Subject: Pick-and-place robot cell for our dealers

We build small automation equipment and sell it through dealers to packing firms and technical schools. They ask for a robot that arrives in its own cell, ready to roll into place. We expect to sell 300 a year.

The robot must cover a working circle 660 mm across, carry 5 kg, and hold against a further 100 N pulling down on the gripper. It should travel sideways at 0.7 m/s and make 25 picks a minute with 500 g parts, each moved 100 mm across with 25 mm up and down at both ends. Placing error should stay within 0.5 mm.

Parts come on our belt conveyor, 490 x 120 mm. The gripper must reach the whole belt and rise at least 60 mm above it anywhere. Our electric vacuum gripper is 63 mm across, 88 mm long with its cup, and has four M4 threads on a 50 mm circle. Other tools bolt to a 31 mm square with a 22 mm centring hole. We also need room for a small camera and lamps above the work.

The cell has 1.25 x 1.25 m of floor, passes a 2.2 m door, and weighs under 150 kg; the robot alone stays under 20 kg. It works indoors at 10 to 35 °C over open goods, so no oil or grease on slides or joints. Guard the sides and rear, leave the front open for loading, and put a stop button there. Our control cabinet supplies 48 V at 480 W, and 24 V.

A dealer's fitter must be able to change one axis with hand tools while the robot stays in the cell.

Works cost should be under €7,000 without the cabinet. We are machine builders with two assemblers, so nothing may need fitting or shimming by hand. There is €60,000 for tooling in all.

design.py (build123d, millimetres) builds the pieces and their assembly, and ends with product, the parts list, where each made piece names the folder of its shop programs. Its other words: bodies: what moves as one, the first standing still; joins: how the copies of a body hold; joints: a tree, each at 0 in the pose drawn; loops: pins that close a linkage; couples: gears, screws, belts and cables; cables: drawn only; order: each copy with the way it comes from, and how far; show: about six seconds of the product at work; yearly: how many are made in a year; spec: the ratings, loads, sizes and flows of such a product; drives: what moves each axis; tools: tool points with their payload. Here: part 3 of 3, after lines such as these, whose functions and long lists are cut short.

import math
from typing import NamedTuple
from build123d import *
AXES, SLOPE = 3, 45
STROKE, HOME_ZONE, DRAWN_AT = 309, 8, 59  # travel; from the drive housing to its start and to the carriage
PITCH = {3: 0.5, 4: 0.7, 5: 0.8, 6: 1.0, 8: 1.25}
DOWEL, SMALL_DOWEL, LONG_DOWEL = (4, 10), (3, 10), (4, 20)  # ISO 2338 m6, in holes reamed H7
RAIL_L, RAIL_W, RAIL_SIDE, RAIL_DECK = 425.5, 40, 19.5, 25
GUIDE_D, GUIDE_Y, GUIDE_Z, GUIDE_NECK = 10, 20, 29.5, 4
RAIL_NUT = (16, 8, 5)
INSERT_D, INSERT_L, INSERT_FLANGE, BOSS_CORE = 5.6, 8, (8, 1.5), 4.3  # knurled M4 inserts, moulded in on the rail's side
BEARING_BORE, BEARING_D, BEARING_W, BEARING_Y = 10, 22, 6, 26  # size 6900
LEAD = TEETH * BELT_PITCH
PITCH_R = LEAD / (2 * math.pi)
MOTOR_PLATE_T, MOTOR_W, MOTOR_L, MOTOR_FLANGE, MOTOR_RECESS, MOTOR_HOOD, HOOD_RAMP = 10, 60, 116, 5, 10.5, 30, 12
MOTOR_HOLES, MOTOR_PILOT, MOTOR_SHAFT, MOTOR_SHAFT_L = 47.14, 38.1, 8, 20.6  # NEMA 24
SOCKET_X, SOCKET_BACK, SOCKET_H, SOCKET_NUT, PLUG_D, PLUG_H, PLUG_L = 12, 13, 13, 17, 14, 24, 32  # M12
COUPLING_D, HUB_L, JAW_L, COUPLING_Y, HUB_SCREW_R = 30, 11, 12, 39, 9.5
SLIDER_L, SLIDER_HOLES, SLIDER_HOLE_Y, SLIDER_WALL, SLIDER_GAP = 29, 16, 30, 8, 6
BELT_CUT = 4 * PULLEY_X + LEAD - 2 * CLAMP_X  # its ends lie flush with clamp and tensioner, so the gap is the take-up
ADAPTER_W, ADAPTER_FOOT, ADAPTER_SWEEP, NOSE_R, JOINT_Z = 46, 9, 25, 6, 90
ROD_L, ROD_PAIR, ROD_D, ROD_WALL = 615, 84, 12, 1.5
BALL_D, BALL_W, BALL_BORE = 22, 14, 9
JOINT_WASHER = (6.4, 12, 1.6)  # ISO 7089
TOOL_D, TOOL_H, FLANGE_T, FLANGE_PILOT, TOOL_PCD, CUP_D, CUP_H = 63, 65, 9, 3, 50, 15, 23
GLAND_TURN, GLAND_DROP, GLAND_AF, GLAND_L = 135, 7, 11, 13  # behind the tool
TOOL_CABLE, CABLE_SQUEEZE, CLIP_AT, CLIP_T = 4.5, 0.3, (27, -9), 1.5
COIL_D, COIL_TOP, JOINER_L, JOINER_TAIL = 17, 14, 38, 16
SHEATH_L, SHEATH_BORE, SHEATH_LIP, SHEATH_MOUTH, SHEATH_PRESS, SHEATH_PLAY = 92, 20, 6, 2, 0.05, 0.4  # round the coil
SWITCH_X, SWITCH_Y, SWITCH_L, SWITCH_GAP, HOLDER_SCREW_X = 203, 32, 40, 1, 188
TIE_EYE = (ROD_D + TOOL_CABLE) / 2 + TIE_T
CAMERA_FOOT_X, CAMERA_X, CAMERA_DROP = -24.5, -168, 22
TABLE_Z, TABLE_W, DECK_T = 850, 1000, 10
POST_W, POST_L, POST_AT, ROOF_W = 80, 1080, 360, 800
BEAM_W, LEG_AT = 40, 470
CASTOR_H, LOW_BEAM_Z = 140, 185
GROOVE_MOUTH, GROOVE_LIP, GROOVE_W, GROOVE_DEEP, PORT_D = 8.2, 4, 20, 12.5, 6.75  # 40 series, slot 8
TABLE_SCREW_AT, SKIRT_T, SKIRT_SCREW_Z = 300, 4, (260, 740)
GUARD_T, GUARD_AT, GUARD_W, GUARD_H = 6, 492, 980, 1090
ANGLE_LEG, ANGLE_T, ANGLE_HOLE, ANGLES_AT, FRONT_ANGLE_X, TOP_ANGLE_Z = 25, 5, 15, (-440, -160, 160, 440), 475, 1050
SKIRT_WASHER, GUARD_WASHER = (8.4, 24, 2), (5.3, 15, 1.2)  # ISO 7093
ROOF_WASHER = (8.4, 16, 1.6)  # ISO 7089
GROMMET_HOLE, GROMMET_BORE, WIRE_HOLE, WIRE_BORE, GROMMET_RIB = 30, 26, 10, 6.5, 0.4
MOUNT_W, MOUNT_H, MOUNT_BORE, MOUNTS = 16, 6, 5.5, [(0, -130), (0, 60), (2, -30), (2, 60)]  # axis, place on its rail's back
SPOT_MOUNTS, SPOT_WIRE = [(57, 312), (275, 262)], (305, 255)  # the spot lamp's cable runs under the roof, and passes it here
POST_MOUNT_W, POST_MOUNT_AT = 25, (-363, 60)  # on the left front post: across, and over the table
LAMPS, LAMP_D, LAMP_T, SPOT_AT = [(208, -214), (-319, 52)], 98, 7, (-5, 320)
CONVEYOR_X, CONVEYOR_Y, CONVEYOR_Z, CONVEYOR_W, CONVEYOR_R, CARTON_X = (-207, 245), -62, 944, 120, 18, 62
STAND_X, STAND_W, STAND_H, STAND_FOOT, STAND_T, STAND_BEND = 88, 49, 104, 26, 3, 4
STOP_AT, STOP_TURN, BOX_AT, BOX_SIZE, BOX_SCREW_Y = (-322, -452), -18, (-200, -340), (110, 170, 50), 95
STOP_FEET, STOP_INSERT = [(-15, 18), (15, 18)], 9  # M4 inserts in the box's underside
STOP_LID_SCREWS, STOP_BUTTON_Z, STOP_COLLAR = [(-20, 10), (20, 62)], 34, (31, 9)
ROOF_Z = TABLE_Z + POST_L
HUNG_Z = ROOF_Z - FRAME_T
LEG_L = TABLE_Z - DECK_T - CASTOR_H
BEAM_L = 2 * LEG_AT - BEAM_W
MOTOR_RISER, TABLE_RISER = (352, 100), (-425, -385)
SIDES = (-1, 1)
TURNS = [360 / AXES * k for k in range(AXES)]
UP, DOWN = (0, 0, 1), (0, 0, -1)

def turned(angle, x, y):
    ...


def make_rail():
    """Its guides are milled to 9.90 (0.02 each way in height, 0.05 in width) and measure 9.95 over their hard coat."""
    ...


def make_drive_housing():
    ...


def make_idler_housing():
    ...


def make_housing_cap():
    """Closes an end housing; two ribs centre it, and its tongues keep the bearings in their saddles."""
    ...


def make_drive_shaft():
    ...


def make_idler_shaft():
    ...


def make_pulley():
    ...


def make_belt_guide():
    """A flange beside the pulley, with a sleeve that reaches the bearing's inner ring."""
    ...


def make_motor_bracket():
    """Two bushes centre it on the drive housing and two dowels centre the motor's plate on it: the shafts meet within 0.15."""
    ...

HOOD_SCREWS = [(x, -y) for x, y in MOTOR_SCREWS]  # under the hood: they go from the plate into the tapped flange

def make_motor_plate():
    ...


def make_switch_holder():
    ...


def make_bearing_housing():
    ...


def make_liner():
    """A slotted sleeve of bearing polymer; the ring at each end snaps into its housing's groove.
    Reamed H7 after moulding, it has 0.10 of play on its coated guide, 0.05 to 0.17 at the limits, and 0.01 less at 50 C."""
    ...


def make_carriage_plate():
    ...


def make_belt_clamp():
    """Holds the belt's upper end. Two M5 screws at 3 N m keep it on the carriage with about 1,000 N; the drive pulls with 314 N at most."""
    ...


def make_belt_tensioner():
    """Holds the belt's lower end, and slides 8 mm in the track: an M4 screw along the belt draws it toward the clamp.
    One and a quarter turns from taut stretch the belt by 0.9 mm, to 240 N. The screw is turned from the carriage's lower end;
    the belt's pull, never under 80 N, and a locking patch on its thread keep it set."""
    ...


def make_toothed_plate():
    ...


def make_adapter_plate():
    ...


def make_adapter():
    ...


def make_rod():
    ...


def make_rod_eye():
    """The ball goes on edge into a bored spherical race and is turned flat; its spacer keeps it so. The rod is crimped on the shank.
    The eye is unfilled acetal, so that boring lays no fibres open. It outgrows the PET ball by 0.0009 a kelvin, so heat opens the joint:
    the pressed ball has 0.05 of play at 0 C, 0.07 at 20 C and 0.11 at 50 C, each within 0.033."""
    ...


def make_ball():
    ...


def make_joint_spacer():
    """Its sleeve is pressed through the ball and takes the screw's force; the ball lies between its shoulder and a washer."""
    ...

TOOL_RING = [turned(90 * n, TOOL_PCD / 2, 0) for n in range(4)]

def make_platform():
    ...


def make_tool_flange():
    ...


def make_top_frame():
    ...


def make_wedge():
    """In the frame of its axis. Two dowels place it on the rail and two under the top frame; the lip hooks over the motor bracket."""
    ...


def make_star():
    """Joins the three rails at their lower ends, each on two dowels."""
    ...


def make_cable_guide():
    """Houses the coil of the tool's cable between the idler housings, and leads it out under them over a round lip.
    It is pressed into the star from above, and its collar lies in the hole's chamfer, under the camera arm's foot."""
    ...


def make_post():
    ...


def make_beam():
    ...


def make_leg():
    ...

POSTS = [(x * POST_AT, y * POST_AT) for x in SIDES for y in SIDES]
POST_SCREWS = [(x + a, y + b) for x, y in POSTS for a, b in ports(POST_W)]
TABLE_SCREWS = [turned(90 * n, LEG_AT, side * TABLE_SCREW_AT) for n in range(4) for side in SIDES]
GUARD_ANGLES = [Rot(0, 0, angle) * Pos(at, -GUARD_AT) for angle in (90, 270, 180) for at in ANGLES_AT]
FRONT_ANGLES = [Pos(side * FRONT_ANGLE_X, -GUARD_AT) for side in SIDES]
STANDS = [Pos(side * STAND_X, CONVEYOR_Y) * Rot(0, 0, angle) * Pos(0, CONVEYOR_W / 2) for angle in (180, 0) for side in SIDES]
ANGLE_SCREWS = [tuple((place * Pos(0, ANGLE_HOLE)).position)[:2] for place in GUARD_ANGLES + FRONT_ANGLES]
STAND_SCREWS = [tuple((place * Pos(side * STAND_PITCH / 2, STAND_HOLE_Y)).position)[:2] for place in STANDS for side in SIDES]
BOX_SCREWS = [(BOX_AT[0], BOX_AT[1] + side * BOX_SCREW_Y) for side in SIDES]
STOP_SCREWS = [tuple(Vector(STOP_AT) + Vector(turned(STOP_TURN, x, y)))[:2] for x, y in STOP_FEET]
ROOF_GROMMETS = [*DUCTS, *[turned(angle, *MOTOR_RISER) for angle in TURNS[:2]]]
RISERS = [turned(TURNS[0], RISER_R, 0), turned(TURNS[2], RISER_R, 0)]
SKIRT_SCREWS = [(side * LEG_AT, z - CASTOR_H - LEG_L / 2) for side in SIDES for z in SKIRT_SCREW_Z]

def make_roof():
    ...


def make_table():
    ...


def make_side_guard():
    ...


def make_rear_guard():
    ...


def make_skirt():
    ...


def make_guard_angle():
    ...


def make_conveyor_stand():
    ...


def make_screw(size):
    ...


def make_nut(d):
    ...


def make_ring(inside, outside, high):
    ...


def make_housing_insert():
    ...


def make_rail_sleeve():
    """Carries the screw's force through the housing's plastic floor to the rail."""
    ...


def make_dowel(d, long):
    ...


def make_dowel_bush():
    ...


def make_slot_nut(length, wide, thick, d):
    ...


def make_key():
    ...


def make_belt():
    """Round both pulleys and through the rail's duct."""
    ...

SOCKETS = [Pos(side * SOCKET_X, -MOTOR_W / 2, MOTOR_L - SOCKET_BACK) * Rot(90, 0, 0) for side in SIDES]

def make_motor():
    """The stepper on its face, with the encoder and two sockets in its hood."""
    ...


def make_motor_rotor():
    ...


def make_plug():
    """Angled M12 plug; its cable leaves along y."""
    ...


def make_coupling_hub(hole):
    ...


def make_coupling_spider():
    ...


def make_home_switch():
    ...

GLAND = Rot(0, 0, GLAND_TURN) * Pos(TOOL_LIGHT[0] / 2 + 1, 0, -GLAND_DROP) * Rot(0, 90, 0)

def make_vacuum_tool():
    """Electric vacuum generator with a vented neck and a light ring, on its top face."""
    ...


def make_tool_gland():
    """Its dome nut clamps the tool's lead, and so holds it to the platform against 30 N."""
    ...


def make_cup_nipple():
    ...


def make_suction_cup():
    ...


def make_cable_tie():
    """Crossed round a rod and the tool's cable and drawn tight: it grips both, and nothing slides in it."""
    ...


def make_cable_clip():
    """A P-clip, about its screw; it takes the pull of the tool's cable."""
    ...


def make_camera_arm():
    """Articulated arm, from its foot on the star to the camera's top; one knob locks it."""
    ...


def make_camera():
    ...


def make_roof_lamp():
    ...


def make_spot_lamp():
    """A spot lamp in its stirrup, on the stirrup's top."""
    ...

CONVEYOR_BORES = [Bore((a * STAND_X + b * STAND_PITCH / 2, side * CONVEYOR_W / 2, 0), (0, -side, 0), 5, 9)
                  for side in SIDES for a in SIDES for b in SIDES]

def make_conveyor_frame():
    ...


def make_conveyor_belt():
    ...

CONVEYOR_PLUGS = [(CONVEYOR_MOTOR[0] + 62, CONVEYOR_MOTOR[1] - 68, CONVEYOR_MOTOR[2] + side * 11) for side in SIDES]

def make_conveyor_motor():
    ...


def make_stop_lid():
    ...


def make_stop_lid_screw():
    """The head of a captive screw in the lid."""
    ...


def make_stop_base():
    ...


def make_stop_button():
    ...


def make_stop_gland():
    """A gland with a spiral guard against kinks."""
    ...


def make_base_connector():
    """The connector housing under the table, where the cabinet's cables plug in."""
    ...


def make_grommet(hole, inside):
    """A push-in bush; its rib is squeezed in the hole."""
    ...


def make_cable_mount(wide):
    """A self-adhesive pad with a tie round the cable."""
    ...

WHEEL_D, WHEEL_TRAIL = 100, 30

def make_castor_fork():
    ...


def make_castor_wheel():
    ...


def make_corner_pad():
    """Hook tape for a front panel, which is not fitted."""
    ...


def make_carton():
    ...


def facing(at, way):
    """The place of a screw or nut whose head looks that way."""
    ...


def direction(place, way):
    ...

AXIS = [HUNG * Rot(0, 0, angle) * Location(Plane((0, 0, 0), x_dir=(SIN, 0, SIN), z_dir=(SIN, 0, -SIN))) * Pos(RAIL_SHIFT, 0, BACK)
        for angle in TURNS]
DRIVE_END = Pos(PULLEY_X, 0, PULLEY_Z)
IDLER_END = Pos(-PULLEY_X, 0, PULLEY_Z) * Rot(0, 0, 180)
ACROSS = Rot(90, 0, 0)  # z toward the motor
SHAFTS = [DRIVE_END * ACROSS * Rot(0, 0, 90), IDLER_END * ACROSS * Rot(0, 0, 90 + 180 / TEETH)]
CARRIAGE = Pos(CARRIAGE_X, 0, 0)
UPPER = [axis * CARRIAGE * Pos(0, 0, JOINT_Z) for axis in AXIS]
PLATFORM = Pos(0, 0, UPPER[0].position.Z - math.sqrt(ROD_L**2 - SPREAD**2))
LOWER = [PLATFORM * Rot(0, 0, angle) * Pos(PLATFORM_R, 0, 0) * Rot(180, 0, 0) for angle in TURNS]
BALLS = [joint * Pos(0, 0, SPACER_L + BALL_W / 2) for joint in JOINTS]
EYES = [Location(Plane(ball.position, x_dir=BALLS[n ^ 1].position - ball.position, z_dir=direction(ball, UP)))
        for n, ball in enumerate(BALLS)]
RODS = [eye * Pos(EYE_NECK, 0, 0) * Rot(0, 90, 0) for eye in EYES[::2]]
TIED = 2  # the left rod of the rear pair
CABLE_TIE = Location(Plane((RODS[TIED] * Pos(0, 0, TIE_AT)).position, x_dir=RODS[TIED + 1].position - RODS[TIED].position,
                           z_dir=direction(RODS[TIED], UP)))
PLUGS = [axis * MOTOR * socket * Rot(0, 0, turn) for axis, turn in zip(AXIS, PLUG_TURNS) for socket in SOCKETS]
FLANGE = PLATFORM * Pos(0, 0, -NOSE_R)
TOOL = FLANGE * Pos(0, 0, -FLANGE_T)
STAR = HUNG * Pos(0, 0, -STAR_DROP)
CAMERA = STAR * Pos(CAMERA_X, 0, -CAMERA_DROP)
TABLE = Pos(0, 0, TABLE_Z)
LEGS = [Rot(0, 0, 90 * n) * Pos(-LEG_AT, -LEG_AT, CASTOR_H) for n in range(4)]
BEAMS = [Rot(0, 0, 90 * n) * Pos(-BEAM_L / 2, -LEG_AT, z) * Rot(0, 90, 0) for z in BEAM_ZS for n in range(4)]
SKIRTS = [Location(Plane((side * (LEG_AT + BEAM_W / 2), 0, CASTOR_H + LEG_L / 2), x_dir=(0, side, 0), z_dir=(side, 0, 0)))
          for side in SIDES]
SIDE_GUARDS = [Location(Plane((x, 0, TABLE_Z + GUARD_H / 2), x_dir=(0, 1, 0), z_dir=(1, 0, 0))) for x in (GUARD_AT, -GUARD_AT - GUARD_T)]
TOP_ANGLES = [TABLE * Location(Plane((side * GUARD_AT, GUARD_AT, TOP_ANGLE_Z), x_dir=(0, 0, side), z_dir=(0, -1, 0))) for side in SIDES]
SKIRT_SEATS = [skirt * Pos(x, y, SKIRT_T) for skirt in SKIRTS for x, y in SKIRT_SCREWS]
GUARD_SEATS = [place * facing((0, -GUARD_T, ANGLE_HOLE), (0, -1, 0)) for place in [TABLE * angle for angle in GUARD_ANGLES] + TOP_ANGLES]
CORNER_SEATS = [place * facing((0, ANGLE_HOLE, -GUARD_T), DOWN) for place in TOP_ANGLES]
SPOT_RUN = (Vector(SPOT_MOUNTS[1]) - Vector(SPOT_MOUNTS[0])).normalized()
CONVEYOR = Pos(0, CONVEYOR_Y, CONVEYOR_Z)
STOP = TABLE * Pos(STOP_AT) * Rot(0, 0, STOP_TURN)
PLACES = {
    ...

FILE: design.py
    "Cable mount": [*[AXIS[k] * Pos(x, 0, 0) * Rot(180, 0, 0) for k, x in MOUNTS],
                    *[Location(Plane((x, y, ROOF_Z), x_dir=SPOT_RUN, z_dir=DOWN)) for x, y in SPOT_MOUNTS]],
    "Post mount": [TABLE * Pos(POST_MOUNT_AT[0], -POST_AT - POST_W / 2, POST_MOUNT_AT[1]) * ACROSS * Rot(0, 0, 90)],
    "Post": [TABLE * Pos(x, y) for x, y in POSTS],
    "Post screw": [facing((x, y, TABLE_Z - DECK_T), DOWN) for x, y in POST_SCREWS],
    "Table": [TABLE * Pos(0, 0, -DECK_T)],
    "Table screw": [TABLE * Pos(x, y, -0.2) for x, y in TABLE_SCREWS],
    "Table nut": [Rot(0, 0, 90 * n) * Pos(side * TABLE_SCREW_AT, -LEG_AT, TABLE_Z - DECK_T - GROOVE_LIP)
                  for n in range(4) for side in SIDES],
    "Leg": LEGS,
    "Beam": BEAMS,
    "Beam screw": [beam * facing((0, 0, z), way) for beam in BEAMS for z, way in ((-GROOVE_LIP, DOWN), (BEAM_L + GROOVE_LIP, UP))],
    "Castor fork": [Pos(leg.position) * Rot(0, 0, 90) for leg in LEGS],
    "Castor wheel": [Pos(leg.position) * Pos(0, WHEEL_TRAIL, WHEEL_D / 2 - CASTOR_H) * Rot(0, 90, 0) for leg in LEGS],
    "Skirt": SKIRTS,
    "Skirt washer": SKIRT_SEATS,
    "Skirt screw": [seat * Pos(0, 0, SKIRT_WASHER[2]) for seat in SKIRT_SEATS],
    "Skirt nut": [skirt * Pos(x, y, -GROOVE_LIP) * Rot(0, 0, 90) for skirt in SKIRTS for x, y in SKIRT_SCREWS],
    "Corner pad": [Pos(side * (LEG_AT + BEAM_W / 2), -LEG_AT - BEAM_W / 2 - 1, TABLE_Z - DECK_T - 2) * Rot(0, 0, 90 + 90 * side) * ACROSS
                   for side in SIDES],
    "Side guard": SIDE_GUARDS,
    "Rear guard": [Pos(0, GUARD_AT + GUARD_T, TABLE_Z + GUARD_H / 2) * ACROSS],
    "Guard angle": [TABLE * place for place in GUARD_ANGLES + FRONT_ANGLES] + TOP_ANGLES,
    "Angle screw": [TABLE * Pos(x, y, ANGLE_T) for x, y in ANGLE_SCREWS],
    "Front screw": [TABLE * place * facing((0, 0, ANGLE_HOLE), (0, -1, 0)) for place in FRONT_ANGLES],  # of the front panel, which is off
    "Guard washer": GUARD_SEATS + CORNER_SEATS,
    "Guard screw": [seat * Pos(0, 0, GUARD_WASHER[2]) for seat in GUARD_SEATS],
    "Guard corner screw": [seat * Pos(0, 0, GUARD_WASHER[2]) for seat in CORNER_SEATS],
    "Guard corner nut": [place * Pos(0, ANGLE_HOLE, ANGLE_T) for place in TOP_ANGLES],
    "Conveyor frame": [CONVEYOR],
    "Conveyor belt": [CONVEYOR],
    "Conveyor motor": [CONVEYOR],
    "Conveyor stand": [TABLE * place for place in STANDS],
    "Stand screw": [TABLE * Pos(x, y, STAND_T) for x, y in STAND_SCREWS],
    "Conveyor screw": [CONVEYOR * facing(hole.at, -Vector(hole.way)) * Pos(0, 0, STAND_T) for hole in CONVEYOR_BORES],
    "Carton": [CONVEYOR * Pos(CARTON_X, 0, CONVEYOR_R) * Rot(0, 0, -25)],
    "Stop lid": [STOP],
    "Stop base": [STOP],
    "Stop button": [STOP * Pos(0, 0, STOP_BUTTON_Z)],
    "Stop gland": [STOP * Pos(0, 6, 40)],
    "Stop lid screw": [STOP * facing((x, -22, z), (0, -1, 0)) for x, z in STOP_LID_SCREWS],
    "Stop box screw": [facing((x, y, TABLE_Z - DECK_T), DOWN) for x, y in STOP_SCREWS],
    "Base connector": [Pos(*BOX_AT, TABLE_Z - DECK_T)],
    "Connector screw": [facing((x, y, TABLE_Z - DECK_T - 4), DOWN) for x, y in BOX_SCREWS],
}
PLACES["Bearing outer ring"] = PLACES["Bearing inner ring"]

# Screws on the carriages, rods and platform go in with threadlocker.
SCREWS = {
    "Rail screw": "ISO4762 M5x16", "Drive tie screw": "ISO4762 M4x65", "Idler tie screw": "ISO10642 M4x55",
    "Motor plate screw": "ISO4762 M5x16", "Motor screw": "ISO4762 M4x14", "Hood screw": "ISO4762 M4x14",
    "Coupling screw": "ISO4762 M3x12", "Holder screw": "ISO4762 M5x10", "Carriage screw": "ISO7380 M6x20",
    "Clamp screw": "ISO10642 M3x12", "Anchor screw": "ISO7380 M5x10", "Tension screw": "ISO4762 M4x45",
    "Adapter plate screw": "ISO4762 M6x25", "Adapter screw": "ISO4762 M5x12",
    "Wedge screw": "ISO4762 M5x50", "Wedge tip screw": "ISO4762 M5x16", "Star screw": "ISO4762 M5x16", "Frame screw": "ISO10642 M6x20",
    "Hanging screw": "ISO4762 M5x16", "Corner screw": "ISO4762 M6x16", "Clip screw": "ISO7380 M5x10",
    "Joint screw": "ISO4762 M6x40", "Flange screw": "ISO4762 M3x20", "Tool screw": "ISO10642 M4x16",
    "Camera arm screw": "ISO7380 M6x14", "Roof screw": "ISO4762 M8x25", "Spot lamp screw": "ISO7380 M5x20", "Post screw": "ISO4762 M8x25",
    "Table screw": "ISO10642 M8x20", "Beam screw": "ISO7380 M8x20", "Skirt screw": "ISO7380 M8x16", "Angle screw": "ISO7380 M5x12",
    "Guard screw": "ISO7380 M5x14", "Guard corner screw": "ISO7380 M5x20", "Stand screw": "ISO7380 M5x12",
    "Front screw": "ISO7380 M5x12", "Conveyor screw": "ISO7380 M5x10", "Stop box screw": "ISO4762 M4x16",
    "Connector screw": "ISO7380 M5x12",
}
DOWELS = {"Motor plate dowel": SMALL_DOWEL, "Slider dowel": SMALL_DOWEL, "Adapter dowel": LONG_DOWEL, "Rail dowel": DOWEL,
          "Frame dowel": DOWEL}


def placed(name, piece=None):
    piece = piece or (make_dowel(*DOWELS[name]) if name in DOWELS else make_screw(SCREWS[name]))
    return [place * piece for place in PLACES[name]]


if __name__ == "__main__":
    assembly = Compound(children=[
        *placed("Rail", make_rail()),  # Rail
        *placed("Drive housing", make_drive_housing()),  # Drive housing
        *placed("Idler housing", make_idler_housing()),  # Idler housing
        *placed("Housing cap", make_housing_cap()),  # Housing cap
        *placed("Rail sleeve", make_rail_sleeve()),  # Rail sleeve
        *placed("Rail screw"),  # Rail screw
        *placed("Drive tie screw"),  # Drive tie screw
        *placed("Idler tie screw"),  # Idler tie screw
        *placed("Housing insert", make_housing_insert()),  # Housing insert
        *placed("Dowel bush", make_dowel_bush()),  # Dowel bush
        *placed("Drive shaft", make_drive_shaft()),  # Drive shaft
        *placed("Idler shaft", make_idler_shaft()),  # Idler shaft
        *placed("Key", make_key()),  # Key
        *placed("Pulley", make_pulley()),  # Pulley
        *placed("Belt guide", make_belt_guide()),  # Belt guide
        *placed("Bearing inner ring", make_ring(BEARING_BORE, 13.8, BEARING_W)),  # Bearing inner ring
        *placed("Belt", make_belt()),  # Belt
        *placed("Motor bracket", make_motor_bracket()),  # Motor bracket
        *placed("Motor plate", make_motor_plate()),  # Motor plate
        *placed("Motor plate screw"),  # Motor plate screw
        *placed("Motor plate dowel"),  # Motor plate dowel
        *placed("Motor", make_motor()),  # Motor
        *placed("Motor rotor", make_motor_rotor()),  # Motor rotor
        *placed("Motor screw"),  # Motor screw
        *placed("Hood screw"),  # Hood screw
        *placed("Motor plug", make_plug()),  # Motor plug
        *placed("Encoder plug", make_plug()),  # Encoder plug
        *placed("Coupling shaft hub", make_coupling_hub(BEARING_BORE)),  # Coupling shaft hub
        *placed("Coupling motor hub", make_coupling_hub(MOTOR_SHAFT)),  # Coupling motor hub
        *placed("Coupling spider", make_coupling_spider()),  # Coupling spider
        *placed("Coupling screw"),  # Coupling screw
        *placed("Rail nut", make_slot_nut(*RAIL_NUT, 5)),  # Rail nut
        *placed("Switch holder", make_switch_holder()),  # Switch holder
        *placed("Holder screw"),  # Holder screw
        *placed("Home switch", make_home_switch()),  # Home switch
        *placed("Switch nut", make_nut(8)),  # Switch nut
        *placed("Bearing housing", make_bearing_housing()),  # Bearing housing
        *placed("Liner", make_liner()),  # Liner
        *placed("Carriage plate", make_carriage_plate()),  # Carriage plate
        *placed("Carriage screw"),  # Carriage screw
        *placed("Slider dowel"),  # Slider dowel
        *placed("Belt clamp", make_belt_clamp()),  # Belt clamp
        *placed("Belt tensioner", make_belt_tensioner()),  # Belt tensioner
        *placed("Anchor screw"),  # Anchor screw
        *placed("Toothed plate", make_toothed_plate()),  # Toothed plate
        *placed("Clamp screw"),  # Clamp screw
        *placed("Tension screw"),  # Tension screw
        *placed("Adapter plate", make_adapter_plate()),  # Adapter plate
        *placed("Adapter plate screw"),  # Adapter plate screw
        *placed("Adapter dowel"),  # Adapter dowel
        *placed("Adapter", make_adapter()),  # Adapter
        *placed("Adapter screw"),  # Adapter screw
        *placed("Wedge", make_wedge()),  # Wedge
        *placed("Rail dowel"),  # Rail dowel
        *placed("Frame dowel"),  # Frame dowel
        *placed("Wedge screw"),  # Wedge screw
        *placed("Wedge tip screw"),  # Wedge tip screw
        *placed("Star screw"),  # Star screw
        *placed("Star", make_star()),  # Star
        *placed("Cable guide", make_cable_guide()),  # Cable guide
        *placed("Cable clip", make_cable_clip()),  # Cable clip
        *placed("Clip screw"),  # Clip screw
        *placed("Top frame", make_top_frame()),  # Top frame
        *placed("Frame screw"),  # Frame screw
        *placed("Hanging screw"),  # Hanging screw
        *placed("Corner screw"),  # Corner screw
        *placed("Joint spacer", make_joint_spacer()),  # Joint spacer
        *placed("Ball", make_ball()),  # Ball
        *placed("Joint washer", make_ring(*JOINT_WASHER)),  # Joint washer
        *placed("Joint screw"),  # Joint screw
        *placed("Rod eye", make_rod_eye()),  # Rod eye
        *placed("Rod", make_rod()),  # Rod
        *placed("Platform", make_platform()),  # Platform
        *placed("Tool flange", make_tool_flange()),  # Tool flange
        *placed("Flange screw"),  # Flange screw
        *placed("Tool screw"),  # Tool screw
        *placed("Vacuum tool", make_vacuum_tool()),  # Vacuum tool
        *placed("Tool gland", make_tool_gland()),  # Tool gland
        *placed("Cup nipple", make_cup_nipple()),  # Cup nipple
        *placed("Suction cup", make_suction_cup()),  # Suction cup
        *placed("Cable tie", make_cable_tie()),  # Cable tie
        *placed("Camera arm", make_camera_arm()),  # Camera arm
        *placed("Camera arm screw"),  # Camera arm screw
        *placed("Camera", make_camera()),  # Camera
        *placed("Roof", make_roof()),  # Roof
        *placed("Roof washer", make_ring(*ROOF_WASHER)),  # Roof washer
        *placed("Roof screw"),  # Roof screw
        *placed("Roof lamp", make_roof_lamp()),  # Roof lamp
        *placed("Spot lamp", make_spot_lamp()),  # Spot lamp
        *placed("Spot lamp screw"),  # Spot lamp screw
        *placed("Spot lamp nut", make_nut(5)),  # Spot lamp nut
        *placed("Grommet", make_grommet(GROMMET_HOLE, GROMMET_BORE)),  # Grommet
        *placed("Small grommet", make_grommet(WIRE_HOLE, WIRE_BORE)),  # Small grommet
        *placed("Cable mount", make_cable_mount(MOUNT_W)),  # Cable mount
        *placed("Post mount", make_cable_mount(POST_MOUNT_W)),  # Post mount
        *placed("Post", make_post()),  # Post
        *placed("Post screw"),  # Post screw
        *placed("Table", make_table()),  # Table
        *placed("Table screw"),  # Table screw
        *placed("Table nut", make_slot_nut(22, 13, 6, 8)),  # Table nut
        *placed("Leg", make_leg()),  # Leg
        *placed("Beam", make_beam()),  # Beam
        *placed("Beam screw"),  # Beam screw
        *placed("Castor fork", make_castor_fork()),  # Castor fork
        *placed("Castor wheel", make_castor_wheel()),  # Castor wheel
        *placed("Skirt", make_skirt()),  # Skirt
        *placed("Skirt washer", make_ring(*SKIRT_WASHER)),  # Skirt washer
        *placed("Skirt screw"),  # Skirt screw
        *placed("Skirt nut", make_slot_nut(22, 13, 6, 8)),  # Skirt nut
        *placed("Corner pad", make_corner_pad()),  # Corner pad
        *placed("Side guard", make_side_guard()),  # Side guard
        *placed("Rear guard", make_rear_guard()),  # Rear guard
        *placed("Guard angle", make_guard_angle()),  # Guard angle
        *placed("Angle screw"),  # Angle screw
        *placed("Front screw"),  # Front screw
        *placed("Guard washer", make_ring(*GUARD_WASHER)),  # Guard washer
        *placed("Guard screw"),  # Guard screw
        *placed("Guard corner screw"),  # Guard corner screw
        *placed("Guard corner nut", make_nut(5)),  # Guard corner nut
        *placed("Conveyor frame", make_conveyor_frame()),  # Conveyor frame
        *placed("Conveyor belt", make_conveyor_belt()),  # Conveyor belt
        *placed("Conveyor motor", make_conveyor_motor()),  # Conveyor motor
        *placed("Conveyor stand", make_conveyor_stand()),  # Conveyor stand
        *placed("Stand screw"),  # Stand screw
        *placed("Conveyor screw"),  # Conveyor screw
        *placed("Carton", make_carton()),  # Carton
        *placed("Stop lid", make_stop_lid()),  # Stop lid
        *placed("Stop base", make_stop_base()),  # Stop base
        *placed("Stop button", make_stop_button()),  # Stop button
        *placed("Stop gland", make_stop_gland()),  # Stop gland
        *placed("Stop lid screw", make_stop_lid_screw()),  # Stop lid screw
        *placed("Stop box screw"),  # Stop box screw
        *placed("Base connector", make_base_connector()),  # Base connector
        *placed("Connector screw"),  # Connector screw
        *placed("Bearing outer ring", make_ring(14.4, BEARING_D, BEARING_W)),  # Bearing outer ring
    ])


# ---------------------------------------------------------------- product
def named(piece, k=None):
    """The copies of a piece: all, or those of one axis."""
    names = [f"{piece}-{n + 1}" for n in range(len(PLACES[piece]))]
    share = len(names) // AXES
    return names if k is None else names[k * share:(k + 1) * share]


def xyz(vector):
    return [round(v, 4) for v in vector]


def made(material, finish, **more):
    return {"material": material, "finish": finish, **more}


def unit(name, finish, grams, material="aluminium 6061-T6", **more):
    return {"bought": name, "finish": finish, "material": material, "grams": grams, **more}


def thread(d, start, end, male=False, pitch=None):
    return {"male": male, "d": d, "pitch": pitch or PITCH[d], "from": list(start), "to": list(end)}


PLATE, PROFILE = "aluminium 6061-T6", "aluminium 6063-T6"
MADE = {
    "Rail": made(PROFILE, "#6f6d68 anodised aluminium"),
    "Drive housing": made("PA6-GF30", "black plastic"),
    "Idler housing": made("PA6-GF30", "black plastic"),
    "Housing cap": made("PA6-GF30", "black plastic"),
    "Drive shaft": made("stainless steel 303", "stainless steel"),
    "Idler shaft": made("stainless steel 303", "stainless steel"),
    "Pulley": made(PROFILE, "aluminium"),
    "Belt guide": made("acetal (POM)", "black plastic"),
    "Motor bracket": made(PLATE, "aluminium"),
    "Motor plate": made(PLATE, "aluminium"),
    "Switch holder": made(PROFILE, "black anodised aluminium"),
    "Bearing housing": made("zinc", "zinc"),
    "Liner": made("acetal (POM)", "#55585a plastic"),
    "Carriage plate": made(PLATE, "aluminium"),
    "Belt clamp": made(PLATE, "aluminium"),
    "Belt tensioner": made(PLATE, "aluminium"),
    "Toothed plate": made(PLATE, "aluminium"),
    "Adapter plate": made(PLATE, "aluminium"),
    "Adapter": made(PLATE, "aluminium"),
    "Wedge": made(PLATE, "aluminium"),
    "Star": made(PLATE, "aluminium"),
    "Top frame": made(PLATE, "aluminium"),
    "Joint spacer": made("stainless steel 303", "stainless steel"),
    "Ball": made("PET", "#e6d9a0 plastic"),
    "Rod eye": made("acetal (POM)", "black plastic"),
    "Cable guide": made("acetal (POM)", "black plastic"),
    "Rod": made(PLATE, "aluminium", set=True),
    "Platform": made(PLATE, "aluminium"),
    "Tool flange": made(PLATE, "black anodised aluminium"),
    "Roof": made("aluminium 5052-H32", "aluminium"),
    "Table": made("aluminium 5052-H32", "aluminium"),
    "Post": made(PROFILE, "aluminium"),
    "Leg": made(PROFILE, "aluminium"),
    "Beam": made(PROFILE, "aluminium"),
    "Skirt": made("ABS", "dark grey plastic"),
    "Side guard": made("acrylic", "clear"),
    "Rear guard": made("acrylic", "clear"),
    "Guard angle": made(PROFILE, "aluminium"),
    "Conveyor stand": made("aluminium 5052-H32", "aluminium"),
}
STEPPER = ("stepper motor NEMA 24, 60 mm frame, 3.5 N m, 4.2 A, 48 V, with 500-line encoder, T-coded and A-coded M12 sockets, "
           "two flange holes tapped M4")
JAW_COUPLING = "jaw coupling 30 x 34 with slit clamp hubs, bores 8 and 10"
BELT_CONVEYOR = "belt conveyor 490 x 120 with stepper motor 24 V 2.8 A"
STOP_BOX = "emergency stop button in its box with M4 brass inserts, two break contacts, 24 V 3 A"
CASTOR = "swivel castor 100 with brake and M8 stem, 80 kg"
VACUUM = "electric vacuum generator 63 x 65, 24 V 7 W, with a clamping gland and a lead for continuous flexing with its M12 plug"
SUCTION = "bellows suction cup 15 with G1/8 nipple"
ARM_STUD = Vector(CAMERA_X - CAMERA_FOOT_X + 10, 0, -CAMERA_DROP)
HUB_THREAD = [thread(3, (HUB_SCREW_R, -0.6, HUB_L / 2), (HUB_SCREW_R, -10, HUB_L / 2))]
PLUG_THREAD = [thread(12, (0, 0, 4), (0, 0, SOCKET_H), pitch=1)]
BOUGHT = {
    **{name: {"bought": f"ISO2338 {d}x{long}"} for name, (d, long) in DOWELS.items()},
    "Housing insert": unit("flanged knurled brass insert M4 x 8", "brass", 1.3, "brass C360",
                           threads=[thread(4, (0, 0, INSERT_FLANGE[1]), (0, 0, -INSERT_L))]),
    "Rail sleeve": unit("flanged compression limiter for M5, 8 x 4", "zinc steel", 1.6, "mild steel S235"),
    "Dowel bush": unit("ground dowel bush 6 m6 x 4.3 x 12", "steel", 1.3, "steel C45"),
    "Joint washer": {"bought": "ISO7089 M6"},
    "Roof washer": {"bought": "ISO7089 M8"},
    "Guard corner nut": {"bought": "ISO4032 M5"},
    "Switch nut": {"bought": "ISO4035 M8x1"},
    "Bearing inner ring": {"bought": "BEARING 6900"},
    "Bearing outer ring": {"bought": "BEARING 6900"},
    "Skirt washer": unit("large washer ISO 7093, 8.4 x 24 x 2", "zinc steel", 6.2, "mild steel S235"),
    "Guard washer": unit("large washer ISO 7093, 5.3 x 15 x 1.2", "zinc steel", 1.5, "mild steel S235"),
    "Key": unit("parallel key DIN 6885 A 4 x 4 x 14", "steel", 1.6, "steel C45"),
    "Rail nut": unit("slot nut M5, 8 x 5 x 16", "zinc steel", 4.2, "mild steel S235", threads=[thread(5, (0, 0, 0), (0, 0, -RAIL_NUT[2]))]),
    "Table nut": unit("slot nut M8, slot 8", "zinc steel", 10, "mild steel S235", threads=[thread(8, (0, 0, 0), (0, 0, -6))]),
    "Skirt nut": unit("slot nut M8, slot 8", "zinc steel", 10, "mild steel S235", threads=[thread(8, (0, 0, 0), (0, 0, -6))]),

    "Belt": unit(f"toothed belt AT5 x 16, polyurethane with steel cords, open-ended, {BELT_CUT:g} long", "#e8e8e2 rubber", 56, "TPU"),
    "Motor": unit(STEPPER, "black paint", 1130, "mild steel S235",
                  threads=[*[thread(12, (s * Pos(0, 0, 4)).position, (s * Pos(0, 0, SOCKET_H)).position, True, 1) for s in SOCKETS],
                           *[thread(4, (x, y, 0), (x, y, MOTOR_FLANGE)) for x, y in HOOD_SCREWS]]),
    "Motor rotor": unit(STEPPER, "steel", 430, "mild steel S235"),
    "Motor plug": unit("angled M12 power plug, T-coded, 4 poles, shielded, 63 V 12 A", "nickel", 22, "zinc", threads=PLUG_THREAD),
    "Encoder plug": unit("angled M12 signal plug, A-coded, 8 poles, shielded, 30 V 2 A", "nickel", 22, "zinc", threads=PLUG_THREAD),
    "Coupling shaft hub": unit(JAW_COUPLING, "aluminium", 20, threads=HUB_THREAD),
    "Coupling motor hub": unit(JAW_COUPLING, "aluminium", 21, threads=HUB_THREAD),
    "Coupling spider": unit(JAW_COUPLING, "#c0283c plastic", 4, "TPU"),
    "Home switch": unit("inductive proximity switch M8 x 1, 24 V, 2 mm on all metals (factor 1)", "nickel", 14, "brass C360",
                        threads=[thread(8, (0, 0, 0), (0, 0, 6 - SWITCH_L), True, 1)]),
    "Vacuum tool": unit(VACUUM, "white plastic", 230, "ABS",
                        threads=[*[thread(4, (x, y, 0), (x, y, -10)) for x, y in TOOL_RING],
                                 thread(9.73, (0, 0, -TOOL_H), (0, 0, 8 - TOOL_H), pitch=0.907)]),
    "Tool gland": unit(VACUUM, "black plastic", 1.2, "PA6"),
    "Cup nipple": unit(SUCTION, "aluminium", 4, threads=[thread(9.73, (0, 0, 0), (0, 0, 6), True, 0.907)]),
    "Suction cup": unit(SUCTION, "#14a05a rubber", 2, "silicone"),
    "Cable tie": unit("cable tie 4.8 x 120", "black plastic", 1, "PA6"),
    "Camera arm": unit("articulated camera arm 145 with locking knob", "black paint", 90,
                       threads=[thread(6, ARM_STUD, ARM_STUD + Vector(0, 0, -6), True)]),
    "Camera": unit("machine vision camera with lens, 24 V 3 W", "black paint", 170, threads=[thread(6, (10, 0, 0), (10, 0, -7))]),
    "Roof lamp": unit("self-adhesive LED puck lamp 98, 24 V 3 W", "#c9cfe6 plastic", 50, "PC"),
    "Spot lamp": unit("LED spot lamp in a stirrup, 24 V 5 W", "black paint", 190),
    "Spot lamp nut": {"bought": "ISO4032 M5"},
    "Grommet": unit("cable grommet 26 for a 30 hole", "black rubber", 3, "rubber EPDM"),
    "Small grommet": unit("cable grommet 6.5 for a 10 hole", "black rubber", 0.6, "rubber EPDM"),
    "Cable clip": unit("P-clip for a 4.5 cable and an M5 screw", "black plastic", 0.5, "PA6"),
    "Cable mount": unit("self-adhesive cable mount 16 x 16 with tie", "black plastic", 0.7, "PA6"),
    "Post mount": unit("self-adhesive cable mount 25 x 25 with tie", "dark grey plastic", 1.4, "PA6"),
    "Castor fork": unit(CASTOR, "zinc steel", 380, "mild steel S235", threads=[thread(8, (0, 0, 0), (0, 0, 16), True)]),
    "Castor wheel": unit(CASTOR, "dark grey plastic", 220, "PA6"),
    "Corner pad": unit("self-adhesive hook tape", "black plastic", 3, "PA6"),
    "Conveyor frame": unit(BELT_CONVEYOR, "aluminium", 1900,
                           threads=[thread(5, hole.at, Vector(hole.at) + Vector(hole.way) * hole.depth) for hole in CONVEYOR_BORES]),
    "Conveyor belt": unit(BELT_CONVEYOR, "#dfe7ee rubber", 190, "TPU"),
    "Conveyor motor": unit(BELT_CONVEYOR, "black paint", 1100, "mild steel S235"),
    "Carton": unit("sample carton 26 x 26 x 20", "white paint", 5, "card", prop=True),
    "Stop lid": unit(STOP_BOX, "#f0cc10 plastic", 70, "PC"),
    "Stop base": unit(STOP_BOX, "light grey plastic", 60, "PC", threads=[thread(4, (x, y, 0), (x, y, STOP_INSERT)) for x, y in STOP_FEET]),
    "Stop lid screw": unit(STOP_BOX, "zinc steel", 0.6, "mild steel S235"),
    "Stop button": unit(STOP_BOX, "#e83a24 plastic", 30, "PC"),
    "Stop gland": unit(STOP_BOX, "black plastic", 12, "PA6"),
    "Base connector": unit("multipole connector housing with clamping cable entries, 108 poles, 250 V 10 A", "grey paint", 750,
                           "aluminium A380"),
}

CARRIED = ["Bearing housing", "Liner", "Carriage plate", "Carriage screw", "Slider dowel", "Belt clamp", "Belt tensioner", "Toothed plate",
           "Clamp screw", "Anchor screw", "Tension screw", "Adapter plate", "Adapter plate screw", "Adapter dowel", "Adapter",
           "Adapter screw"]
ON_JOINT = ["Joint spacer", "Ball", "Joint washer", "Joint screw"]
ON_SHAFT = ["Key", "Pulley", "Belt guide", "Bearing inner ring"]
COUPLING = ["Coupling shaft hub", "Coupling motor hub", "Coupling spider"]
ON_PLATFORM = ["Platform", "Tool flange", "Flange screw", "Tool screw", "Vacuum tool", "Tool gland", "Cup nipple", "Suction cup"]


def all_of(pieces, k=None):
    return [copy for piece in pieces for copy in named(piece, k)]


def at_end(piece, k, end):
    """The copies at the drive end (0) or the idler end (1) of an axis."""
    names = named(piece, k)
    return names[end * len(names) // 2:(end + 1) * len(names) // 2]


bodies = {"frame": ["Table-1"], "platform": all_of(ON_PLATFORM) + [copy for piece in ON_JOINT for copy in named(piece)[1::2]]}
joints, loops, couples, drives, joins = [], [], [], [], []
for k, axis in enumerate(AXIS):
    n, across = k + 1, xyz(direction(axis, (0, 1, 0)))
    bodies[f"carriage {n}"] = all_of(CARRIED, k) + [copy for piece in ON_JOINT for copy in named(piece, k)[::2]]
    on_drive, on_idler = ([copy for piece in ON_SHAFT for copy in at_end(piece, k, end)] for end in (0, 1))
    bodies[f"drive shaft {n}"] = all_of(["Drive shaft", "Motor rotor", "Coupling screw", *COUPLING], k) + on_drive
    bodies[f"idler shaft {n}"] = named("Idler shaft", k) + on_idler
    # The range is the axis's own. The controller also keeps the platform off posts, table and conveyor, and homes 2 mm under its upper end.
    joints += [
        {"name": f"axis {n}", "type": "slide", "on": "frame", "moves": f"carriage {n}",
         "at": xyz((axis * CARRIAGE * Pos(0, 0, GUIDE_Z)).position),
         "axis": xyz(direction(axis, (-1, 0, 0))), "range": [HOME_ZONE - DRAWN_AT, HOME_ZONE + STROKE - DRAWN_AT]},
        {"name": f"pulley {n}", "type": "hinge", "on": "frame", "moves": f"drive shaft {n}", "at": xyz((axis * DRIVE_END).position),
         "axis": across},
        {"name": f"idler {n}", "type": "hinge", "on": "frame", "moves": f"idler shaft {n}", "at": xyz((axis * IDLER_END).position),
         "axis": across}]
    couples += [
        {"follows": f"pulley {n}", "drive": f"axis {n}", "ratio": -360 / LEAD,
         "between": [named("Pulley", k)[0], named("Toothed plate", k)[0]], "belt": f"Belt-{n}"},
        {"follows": f"idler {n}", "drive": f"pulley {n}", "ratio": 1, "between": named("Pulley", k)[::-1], "belt": f"Belt-{n}"}]
    # 2 N m while running and 3.5 N m at rest, on the pulley's pitch radius; the motors have no brake.
    drives.append({"joint": f"axis {n}", "by": [f"Motor-{n}", f"Motor rotor-{n}"], "rated": round(2000 / PITCH_R),
                   "peak": round(3500 / PITCH_R), "speed": 700, "brake": False})
    for end, kind in enumerate(("Drive", "Idler")):
        joins += [[insert, f"{kind} housing-{n}", "overmould"] for insert in at_end("Housing insert", k, end)]
    pressed = {"Motor bracket": all_of(["Dowel bush", "Motor plate dowel"], k), "Carriage plate": named("Slider dowel", k),
               "Adapter plate": named("Adapter dowel", k), "Wedge": at_end("Rail dowel", k, 0) + named("Frame dowel", k)}
    joins += [[dowel, f"{seat}-{n}", "press"] for seat, dowels in pressed.items() for dowel in dowels]
    joins += [[dowel, "Star-1", "press"] for dowel in at_end("Rail dowel", k, 1)]
    joins += [[f"Coupling shaft hub-{n}", f"Drive shaft-{n}", "clamp"], [f"Coupling motor hub-{n}", f"Motor rotor-{n}", "clamp"]]
    joins += [[ring, f"{shaft}-{n}", "press"]
              for end, shaft in enumerate(("Drive shaft", "Idler shaft")) for ring in at_end("Bearing inner ring", k, end)]
joins += [[liner, housing, "snap"] for liner, housing in zip(named("Liner"), named("Bearing housing"))]
joins += [[ball, spacer, "press"] for ball, spacer in zip(named("Ball"), named("Joint spacer"))]
TILT = 36  # of an eye across its ball
for r, rod in enumerate(named("Rod")):
    eyes, (upper, lower) = named("Rod eye")[2 * r:2 * r + 2], BALLS[2 * r:2 * r + 2]
    bodies[f"rod {r + 1}"] = [rod, *eyes]
    joins += [[rod, eye, "crimp"] for eye in eyes]
    swivel = {"type": "ball", "axis": xyz(direction(upper, UP)),
              "range": {"tilt": [-TILT, TILT], "lean": [-TILT, TILT], "turn": [-100, 100]}}
    joints.append({"name": f"upper ball {r + 1}", "on": f"carriage {r // 2 + 1}", "moves": f"rod {r + 1}", "at": xyz(upper.position),
                   **swivel})
    if r == 0:
        joints.append({"name": "lower ball 1", "on": "rod 1", "moves": "platform", "at": xyz(lower.position), **swivel})
    else:
        loops.append({"type": "ball", "between": [f"rod {r + 1}", "platform"], "at": xyz(lower.position), "axis": swivel["axis"]})
bodies[f"rod {TIED + 1}"].append("Cable tie-1")
joins.append(["Cable tie-1", f"Rod-{TIED + 1}", "tie"])
joins += [[lamp, "Roof-1", "glue"] for lamp in named("Roof lamp")]
joins += [[grommet, "Roof-1" if n < len(ROOF_GROMMETS) else "Table-1", "press"] for n, grommet in enumerate(named("Grommet"))]
joins += [[grommet, "Roof-1", "press"] for grommet in named("Small grommet")]
joins += [[mount, f"Rail-{k + 1}", "glue"] for mount, (k, x) in zip(named("Cable mount"), MOUNTS)]
joins += [[mount, "Roof-1", "glue"] for mount in named("Cable mount")[len(MOUNTS):]]
joins += [["Corner pad-1", "Leg-1", "glue"], ["Corner pad-2", "Leg-2", "glue"], ["Cable guide-1", "Star-1", "press"],
          ["Post mount-1", "Post-1", "glue"], ["Carton-1", "Conveyor belt-1", "rests"]]


# ---------------------------------------------------------------- order of assembly
def put(copies, way=None, travel=0, **more):
    step = {"put": [copies] if isinstance(copies, str) else list(copies), **more}
    return step if way is None else {**step, "from": xyz(way), "travel": travel}


def group(name, steps, way, travel):
    return [{"group": name, "steps": steps}, put("@" + name, way, travel)]


def driven(piece, copies=None, travel=None):
    """Screws, nuts and washers go in along their own axes; those that face alike go in one step."""
    ways = {}
    for copy in copies or named(piece):
        ways.setdefault(tuple(xyz(direction(PLACES[piece][int(copy.rpartition("-")[2]) - 1], UP))), []).append(copy)
    return [put(alike, way, travel or int(SCREWS[piece].rpartition("x")[2]) + 12) for way, alike in ways.items()]


def axis_steps(k):
    n = k + 1
    up, across, out = (direction(AXIS[k], way) for way in ((1, 0, 0), (0, 1, 0), UP))
    own = lambda piece: named(piece, k)
    screws = lambda piece, travel=None: driven(piece, own(piece), travel)
    steps = [put(own("Rail")), put(own("Rail nut")[::2], up, 60), put(own("Rail nut")[1], -up, 40)]
    for housing, liner, end in zip(own("Bearing housing"), own("Liner"), (1, 1, -1, -1)):
        steps += group(f"slider of {liner}", [put(housing), put(liner, up, 40)], up * end, RAIL_L)
    for end, (kind, away) in enumerate((("Drive", up), ("Idler", -up))):
        shaft = AXIS[k] * SHAFTS[end]
        along = direction(shaft, UP)
        cartridge = [put(own(f"{kind} shaft")), put(at_end("Key", k, end), direction(shaft, (1, 0, 0)), 15),
                     put(at_end("Pulley", k, end), -along, 50)]
        for side, way in enumerate((along, -along)):
            cartridge += [put(at_end("Belt guide", k, end)[side], way, 50),
                          put([at_end(ring, k, end)[side] for ring in ("Bearing inner ring", "Bearing outer ring")], way, 35)]
        moulding = [put(at_end("Housing insert", k, end)), put(own(f"{kind} housing"), away, 15)]  # moulded over its inserts
        steps += [*group(f"{kind} housing {n}", moulding, away, 30), put(at_end("Rail sleeve", k, end), away, 60),
                  *driven("Rail screw", at_end("Rail screw", k, end), 70), *group(f"{kind} pulley {n}", cartridge, away, 50)]
    switch = [put(own("Switch holder")), put(own("Home switch"), -out, 50), *screws("Switch nut", 30)]
    bracket = [put(own("Motor bracket")), put(own("Dowel bush"), -up, 15), put(own("Motor plate dowel"), -across, 15)]
    motor = [put(own("Motor plate")), put(own("Motor") + own("Motor rotor"), -across, 40), *screws("Motor screw", 130),
             *screws("Hood screw")]
    wedge = [put(own("Wedge")), put(at_end("Rail dowel", k, 0), out, 15), put(own("Frame dowel"), UP, 15)]
    # The belt is tensioned through the idler housing, before its cap goes on.
    steps += [put(own("Toothed plate"), out, 30), put(own("Belt"), in_place="threaded"),
              put(own("Belt clamp") + own("Belt tensioner"), out, 30), *screws("Clamp screw"),
              put(own("Carriage plate"), out, 30), put(own("Slider dowel"), out, 20), *screws("Carriage screw"), *screws("Anchor screw"),
              *screws("Tension screw", 70),
              put(own("Housing cap")[0], up, 40), put(own("Housing cap")[1], -up, 40), *screws("Idler tie screw"),
              *group(f"motor bracket {n}", bracket, up, 30), *screws("Drive tie screw"),
              put(all_of(COUPLING, k), -across, 40), *group(f"motor {n}", motor, -across, 40), *screws("Motor plate screw", 140),
              *screws("Coupling screw"), *group(f"home switch {n}", switch, -across, 30), *screws("Holder screw"),
              put(own("Adapter plate"), out, 30), put(own("Adapter dowel"), out, 25), *screws("Adapter plate screw"),
              put(own("Adapter"), out, 30), *screws("Adapter screw"),
              *group(f"wedge {n}", wedge, -out, 30), *screws("Wedge screw"), *screws("Wedge tip screw", 45)]
    return steps


def rod_steps(r):
    eyes, balls, spacers = (named(piece)[2 * r:2 * r + 2] for piece in ("Rod eye", "Ball", "Joint spacer"))
    along, outward = direction(RODS[r], UP), direction(BALLS[2 * r], UP)
    steps = [put(f"Rod-{r + 1}"), put(eyes[0], -along, 35), put(eyes[1], along, 35)]
    for ball, eye in zip(balls, EYES[2 * r:]):
        steps.append(put(ball, -outward, 25, turn={"at": xyz(eye.position), "axis": xyz(direction(eye, (0, 1, 0))), "angle": 90}))
    return group(f"rod {r + 1}", [*steps, put(spacers, -outward, 25)], outward, BALL_W + 4)


robot_steps = [put("Star-1"), put("Cable guide-1", UP, SHEATH_L + 5), put("Cable clip-1", UP, 15), *driven("Clip screw"),
               *[put(at_end("Rail dowel", k, 1), direction(axis, UP), 15) for k, axis in enumerate(AXIS)]]
for k in range(AXES):
    robot_steps += [*group(f"axis {k + 1}", axis_steps(k), direction(AXIS[k], UP), 120), *driven("Star screw", named("Star screw", k), 40)]
roof_steps = [put("Roof-1"), put("Top frame-1", DOWN, 30), *driven("Hanging screw"), *driven("Corner screw")]
robot_steps += [*group("camera", [put("Camera arm-1"), put("Camera-1", DOWN, 15)], UP, 30), *driven("Camera arm screw"),
                *group("roof", roof_steps, UP, 60), *driven("Frame screw"), put(named("Roof lamp"), DOWN, 20), put("Spot lamp-1", DOWN, 20),
                *driven("Spot lamp screw"), put("Spot lamp nut-1", path=[[0, 0, -10], [0, -30, -10]]),
                put(named("Grommet")[:4] + named("Small grommet"), UP, 20),
                *driven("Motor plug", travel=25), *driven("Encoder plug", travel=25), *driven("Cable mount", travel=12)]
tool_steps = [put(["Vacuum tool-1", "Tool gland-1"]), put(["Cup nipple-1", "Suction cup-1"], DOWN, 20), put("Tool flange-1", UP, 20),
              *driven("Tool screw"), put("Platform-1", UP, 20), *driven("Flange screw")]
robot_steps += group("platform", tool_steps, DOWN, 100)
for r in range(2 * AXES):
    robot_steps += [*rod_steps(r), *driven("Joint washer", named("Joint washer")[2 * r:2 * r + 2], 10),
                    *driven("Joint screw", named("Joint screw")[2 * r:2 * r + 2])]
robot_steps.append(put("Cable tie-1", in_place="tied"))

base_steps = [put(named("Leg")), put(named("Skirt nut"), UP, LEG_L)]
for b, beam in enumerate(named("Beam")):
    nuts = [put(nut, direction(BEAMS[b], (0, 0, side)), BEAM_L / 2)
            for nut, side in zip(named("Table nut")[2 * b - 8:2 * b - 6], SIDES)] if b > 3 else []
    base_steps += group(f"beam {b + 1}", [put(beam), *nuts, *driven("Beam screw", named("Beam screw")[2 * b:2 * b + 2])], UP, LEG_L)
base_steps += [put([fork, wheel], DOWN, 30) for fork, wheel in zip(named("Castor fork"), named("Castor wheel"))]
order = [{"group": "base", "steps": base_steps}, put("@base"),
         *group("table", [put("Table-1"), put(named("Post"), UP, 30), *driven("Post screw"), put(named("Grommet")[4:6], DOWN, 20),
                          put("Grommet-7", UP, 20), *driven("Post mount", travel=12),
                          put("Base connector-1", DOWN, 20), *driven("Connector screw")], UP, 100), *driven("Table screw"),
         *driven("Skirt", travel=30), *driven("Skirt washer", travel=10), *driven("Skirt screw"), put(named("Corner pad"), (0, -1, 0), 20),
         put(named("Conveyor stand"), UP, 30), *driven("Stand screw"),
         put(["Conveyor frame-1", "Conveyor belt-1", "Conveyor motor-1"], UP, 60), *driven("Conveyor screw"),
         put("Carton-1", UP, 30), put(all_of(["Stop lid", "Stop base", "Stop button", "Stop gland", "Stop lid screw"]), UP, 30),
         *driven("Stop box screw"), put(named("Guard angle")[:-2], UP, 30), *driven("Angle screw"), *driven("Front screw"),
         *group("robot", robot_steps, UP, 900), *driven("Roof washer", travel=10), *driven("Roof screw"),
         put("Side guard-1", (1, 0, 0), 30), put("Side guard-2", (-1, 0, 0), 30), put("Rear guard-1", (0, 1, 0), 30),
         put(named("Guard angle")[-2:], UP, 80),
         *driven("Guard washer", travel=10), *driven("Guard screw"), *driven("Guard corner screw"), *driven("Guard corner nut", travel=10)]


# ---------------------------------------------------------------- cables
def route(corners, bend):
    """Straight runs between the corners, with a bend of that radius at each."""
    corners = [Vector(corner) for corner in corners]
    ways = [(b - a).normalized() for a, b in zip(corners, corners[1:])]
    points = [(corners[0], ways[0])]
    for corner, before, after in zip(corners[1:], ways, ways[1:]):
        back = bend * math.tan(math.radians(before.get_angle(after)) / 2)
        points += [(corner - before * back, before), (corner + after * back, after)]
    return [["frame", xyz(at), xyz(way)] for at, way in [*points, (corners[-1], ways[-1])]]


def cable(d, through, finish="black rubber"):
    return {"d": d, "finish": finish, "through": through}


def entry(side, n):
    """The last two corners of a cable, into the connector housing's left or right side."""
    y, z = BOX_AT[1] - 66 + 12 * n, TABLE_Z - DECK_T - 32
    return [(BOX_AT[0] + side * (BOX_SIZE[0] / 2 + 35), y, z), (BOX_AT[0] + side * BOX_SIZE[0] / 2, y, z)]


def down_post(side, n, count):
    """From above the roof, down a front post and under the table; n is the cable's place in the bundle."""
    dx, dy = turned(360 * n / count, 9, 0)
    x, y = side * POST_AT + dx, dy - POST_AT
    return [(x, y, ROOF_Z + DECK_T + CABLE_RISE), (x, y, TABLE_Z - DECK_T - 32), *entry(side, n + 2 * (side < 0))]


def on_axis(k, x, y, z):
    return (AXIS[k] * Pos(x, y, z)).position


def over_roof(point):
    return (point[0], point[1], ROOF_Z + DECK_T + CABLE_RISE + 4)


# Mains, fuses, earth, supplies, modules, safety relay and contactors are all in the cabinet.
# Drive rail: a 48 V 10 A supply, through a pole of contactors K1 and K2 in series (16 A at 60 V DC), to stepper modules 1 to 3.
# Conveyor rail: a 24 V 10 A supply, through a 5 A fuse and a second pole of K1 and K2, to stepper module 4 (2.8 A, 4 A peak).
# Logic rail: the same 24 V supply, through a 4 A fuse, not switched: 2.4 A for controller (0.8), safety relay and contactor coils (0.6),
#   tool, camera, lamps, encoders and home switches (1.0).
# Motors 1 to 3: stepper modules 1 to 3 (48 V, 6 A peak), by a 5.5 mm cable of 4 x 0.75 mm2 and a T-coded 12 A plug each.
# Encoders 1 to 3: the 5 V inputs of the same modules, by a 7 mm cable of 8 x 0.14 mm2 and an A-coded plug each, which fits no motor socket.
# Home switches 1 to 3: the 24 V reference inputs of the same modules, by a 4.5 mm cable of 3 x 0.25 mm2 each.
# Conveyor motor and its encoder: stepper module 4, by a 5.5 and a 7 mm cable.
# Vacuum tool (0.3 A): 24 V and outputs 1 and 2 of the input and output module, by a coiled 4.5 mm cordset and the tool's own lead.
# Camera (0.13 A): 24 V and Ethernet, by a 5.5 mm cable. Lamps (0.5 A together): 24 V, by 4 mm cables.
# Stop button: both channels of the safety relay, by a 5.5 mm cable of 4 x 0.5 mm2. The relay's instant contacts make all four modules
#   brake to rest; its delayed contacts drop K1 and K2 after 0.5 s (stop category 1), whose mirror contacts close its reset loop.
#   The tool stays on and keeps its part.
# There are no brakes and no fans. When K1 drops, at a stop or a mains failure, three two-pole 10 A changeover relays part the motors
#   from their modules and short the windings, which then drag with about 0.5 N m per rad/s: 5 kg sinks at 10 mm/s or so.
LEFT, RIGHT = 8, 6  # cables in each front post
CABLE_RISE = 17  # of the cables' runs, over the roof
cables = []
for k in range(AXES):
    side, first, count = ((1, 0, RIGHT), (-1, 0, LEFT), (-1, 3, LEFT))[k]
    for n, d in enumerate((5.5, 7, 4.5)):
        riser = turned(TURNS[k], MOTOR_RISER[0] + (-2, 6, -6)[n], MOTOR_RISER[1] + (6, -2, -4)[n])
        if n < 2:
            plug = PLUGS[2 * k + n]
            lead = [(plug * Pos(0, PLUG_L, PLUG_H)).position]
            lead.append(lead[0] + direction(plug, (0, (7, 28)[n] if k == 2 else 12, 0)))
        else:
            lead = [on_axis(k, SWITCH_X, -SWITCH_Y, GUIDE_Z - SLIDER_WALL - SWITCH_GAP - SWITCH_L), on_axis(k, SWITCH_X, -SWITCH_Y, -42)]
        if k < 2:  # up through the roof
            lead = [*lead[:1 + (n == 2)], (*riser, lead[-1].Z), over_roof(riser)]
        else:  # round the roof's front edge
            if n == 0:
                lead.append((-66, -ROOF_W / 2 - 15, ROOF_Z - 2))
            if n == 2:
                lead += [on_axis(k, SWITCH_X + 14, -150, -48), (-80, -ROOF_W / 2 - 20, ROOF_Z - 12)]
            lead.append((-125, -ROOF_W / 2 - 22 + 7 * n, ROOF_Z + DECK_T + 8))
        cables.append(cable(d, route([*lead, *down_post(side, first + n, count)], 3.1 * d)))
for (x, y), where in zip(LAMPS, ((1, 3, RIGHT), (-1, 6, LEFT))):
    cables.append(cable(4, route([(x, y, ROOF_Z), over_roof((x, y)), *down_post(*where)], 14)))
under_roof = [Vector(*SPOT_MOUNTS[0], ROOF_Z - MOUNT_H) - SPOT_RUN * 16, Vector(*SPOT_WIRE, ROOF_Z - MOUNT_H)]
out_of_stirrup = [(*SPOT_AT, ROOF_Z - 32), (SPOT_AT[0] + 10, SPOT_AT[1] + 20, ROOF_Z - 14), (SPOT_AT[0] + 32, SPOT_AT[1] + 12, ROOF_Z - 8)]
cables.append(cable(4, route([*out_of_stirrup, *under_roof, over_roof(SPOT_WIRE), *down_post(1, 5, RIGHT)], 12)))


def up_rail(k, start, riser):
    return [on_axis(k, start, 0, -MOUNT_H), on_axis(k, 120, 0, -MOUNT_H), (*riser, HUNG_Z - 60), over_roof(riser)]


camera_back = (CAMERA * Pos(0, -18, -18)).position
cables.append(cable(5.5, route([camera_back, camera_back + Vector(0, -35, 0), on_axis(2, -125, 60, -MOUNT_H - 3),
                                *up_rail(2, -60, RISERS[1]), *down_post(-1, 7, LEFT)], 18)))
# The tool's cable is gripped three times, by the clip on the star, the tie on the rod and the gland on the tool, and slides in none.
# All its changing slack is in a coil of 17 turns inside the cable guide: 78 long when closed, good for 310, and pulling 5 N at most.
# The tie lies 420 at most from the guide's lip; plugs and lead bridge 245 of that, so the coil is drawn out by 70 at most over the
# conveyor and by 195 at the far edge of the workspace, bends included.
COIL = [(STAR * Pos(0, 0, -z)).position for z in (COIL_TOP, SHEATH_L, SHEATH_L + JOINER_L, SHEATH_L + JOINER_L + JOINER_TAIL)]
cables += [cable(COIL_D, route(COIL[:2], 0)), cable(14, route(COIL[1:3], 0), "nickel"), cable(8, route(COIL[2:], 0))]
over_star = [(STAR * Pos(x, 0, TOOL_CABLE / 2 + 1.2)).position for x in (0, 48)]
cables.append(cable(TOOL_CABLE, route([COIL[0], *over_star, *up_rail(0, -150, RISERS[0]), *down_post(1, 4, RIGHT)], 15)))
# The lead is tied 190 from its plug and 365 from its gland. Tie and gland stay 263 to 298 apart, so the loop between them keeps its
# size; even limp, it hangs no more than 53 under the gland, which is 81 over the cup's lip.
gland, grip = TOOL * GLAND * Pos(0, 0, GLAND_L), CABLE_TIE * Pos(TIE_EYE, 0, 0)
cables.append(cable(TOOL_CABLE, [["platform", xyz(gland.position), xyz(direction(gland, UP))],
                                 [f"rod {TIED + 1}", xyz(grip.position + Vector(-34, 25, -110)), [-0.15, 0.25, 0.95]],
                                 [f"rod {TIED + 1}", xyz(grip.position), xyz(direction(grip, (0, 1, 0)))],
                                 ["frame", xyz(COIL[3] + Vector(-14, 14, -16)), [0.7, -0.7, 0]],
                                 ["frame", xyz(COIL[3]), list(UP)]]))
hole = Vector(*TABLE_RISER, 0)
for n, (at, d) in enumerate(zip(CONVEYOR_PLUGS, (5.5, 7))):
    start, dip, out, row = (CONVEYOR * Pos(at)).position, hole + Vector(8 * n - 4, 5, 0), 28 + 14 * n, -290 + 9 * n
    corners = [start, start + Vector(out, 0, 0), (start.X + out, start.Y - 25, TABLE_Z + 5), (-300, row, TABLE_Z + 5),
               (dip.X, row, TABLE_Z + 26), (dip.X, dip.Y, TABLE_Z + 26), (dip.X, dip.Y, TABLE_Z - DECK_T - 32), *entry(-1, n)]
    cables.append(cable(d, route(corners, 3.2 * d), ("black rubber", "grey rubber")[n]))
start = (STOP * Pos(-100, 6, 40)).position
cables.append(cable(5.5, route([start, (STOP * Pos(-122, 6, 40)).position, (hole.X, hole.Y - 6, TABLE_Z + 22),
                                (hole.X, hole.Y - 6, TABLE_Z - DECK_T - 50), *entry(-1, 11)], 16.5), "orange rubber"))


# ---------------------------------------------------------------- show
def reach(x, y, z):
    """The three axes' values that bring the cup's lip to that point."""
    centre, values = Vector(x, y, z + CUP_H + TOOL_H + FLANGE_T + NOSE_R), {}
    for k, axis in enumerate(AXIS):
        span = LOWER[k].position - PLATFORM.position + centre - UPPER[k].position
        along = span.dot(direction(axis, (-1, 0, 0)))
        values[f"axis {k + 1}"] = round(along - math.sqrt(along**2 - span.length**2 + ROD_L**2), 1)
    return values


PICK_Z, PLACE_X = CONVEYOR_Z + CONVEYOR_R + 21, -170
CUP = (TOOL * Pos(0, 0, -TOOL_H - CUP_H)).position
MOVES = [  # x, y, height over the carton, seconds
    (CARTON_X, CONVEYOR_Y, 60, 0.8), (CARTON_X, CONVEYOR_Y, 0, 0.5), (CARTON_X, CONVEYOR_Y, 60, 0.5),
    (PLACE_X, CONVEYOR_Y, 50, 0.9), (PLACE_X, CONVEYOR_Y, 0, 0.5),
    (0, 190, 50, 0.9), (200, CONVEYOR_Y, 30, 0.9), (0, 0, CUP.Z - PICK_Z, 0.9)]
show = [{"move": reach(x, y, PICK_Z + lift), "seconds": seconds} for x, y, lift, seconds in MOVES]

product = {
    "name": "Linear delta robot, 660 mm, in its profile cell",
    "yearly": 300,
    "pieces": {**{name: {"folder": name.lower().replace(" ", "_"), **piece} for name, piece in MADE.items()},
               **{name: {"bought": size, "finish": "zinc steel"} for name, size in SCREWS.items()}, **BOUGHT},
    "bodies": bodies,
    "joins": joins,
    "joints": joints,
    "loops": loops,
    "couples": couples,
    "drives": drives,
    "tools": [{"on": "Platform-1", "at": xyz(FLANGE.position), "payload_kg": 5}],
    "cables": cables,
    "order": order,
    "show": show,
    # The robot is 16 kg; the cell with its conveyor, lamps, camera and tool is an estimate of 120 kg.
    "spec": {"grams": 136000, "volts": 48, "watts": 480, "loads": [{"on": "Platform-1", "newtons": 100, "way": [0, 0, -1]}],
             "flows": [{"of": "air", "bar": 0.6, "in": xyz(CUP + Vector(0, 0, 2)), "out": xyz((TOOL * Pos(0, 0, 26 - TOOL_H)).position),
                        "bore": 3}]},
}
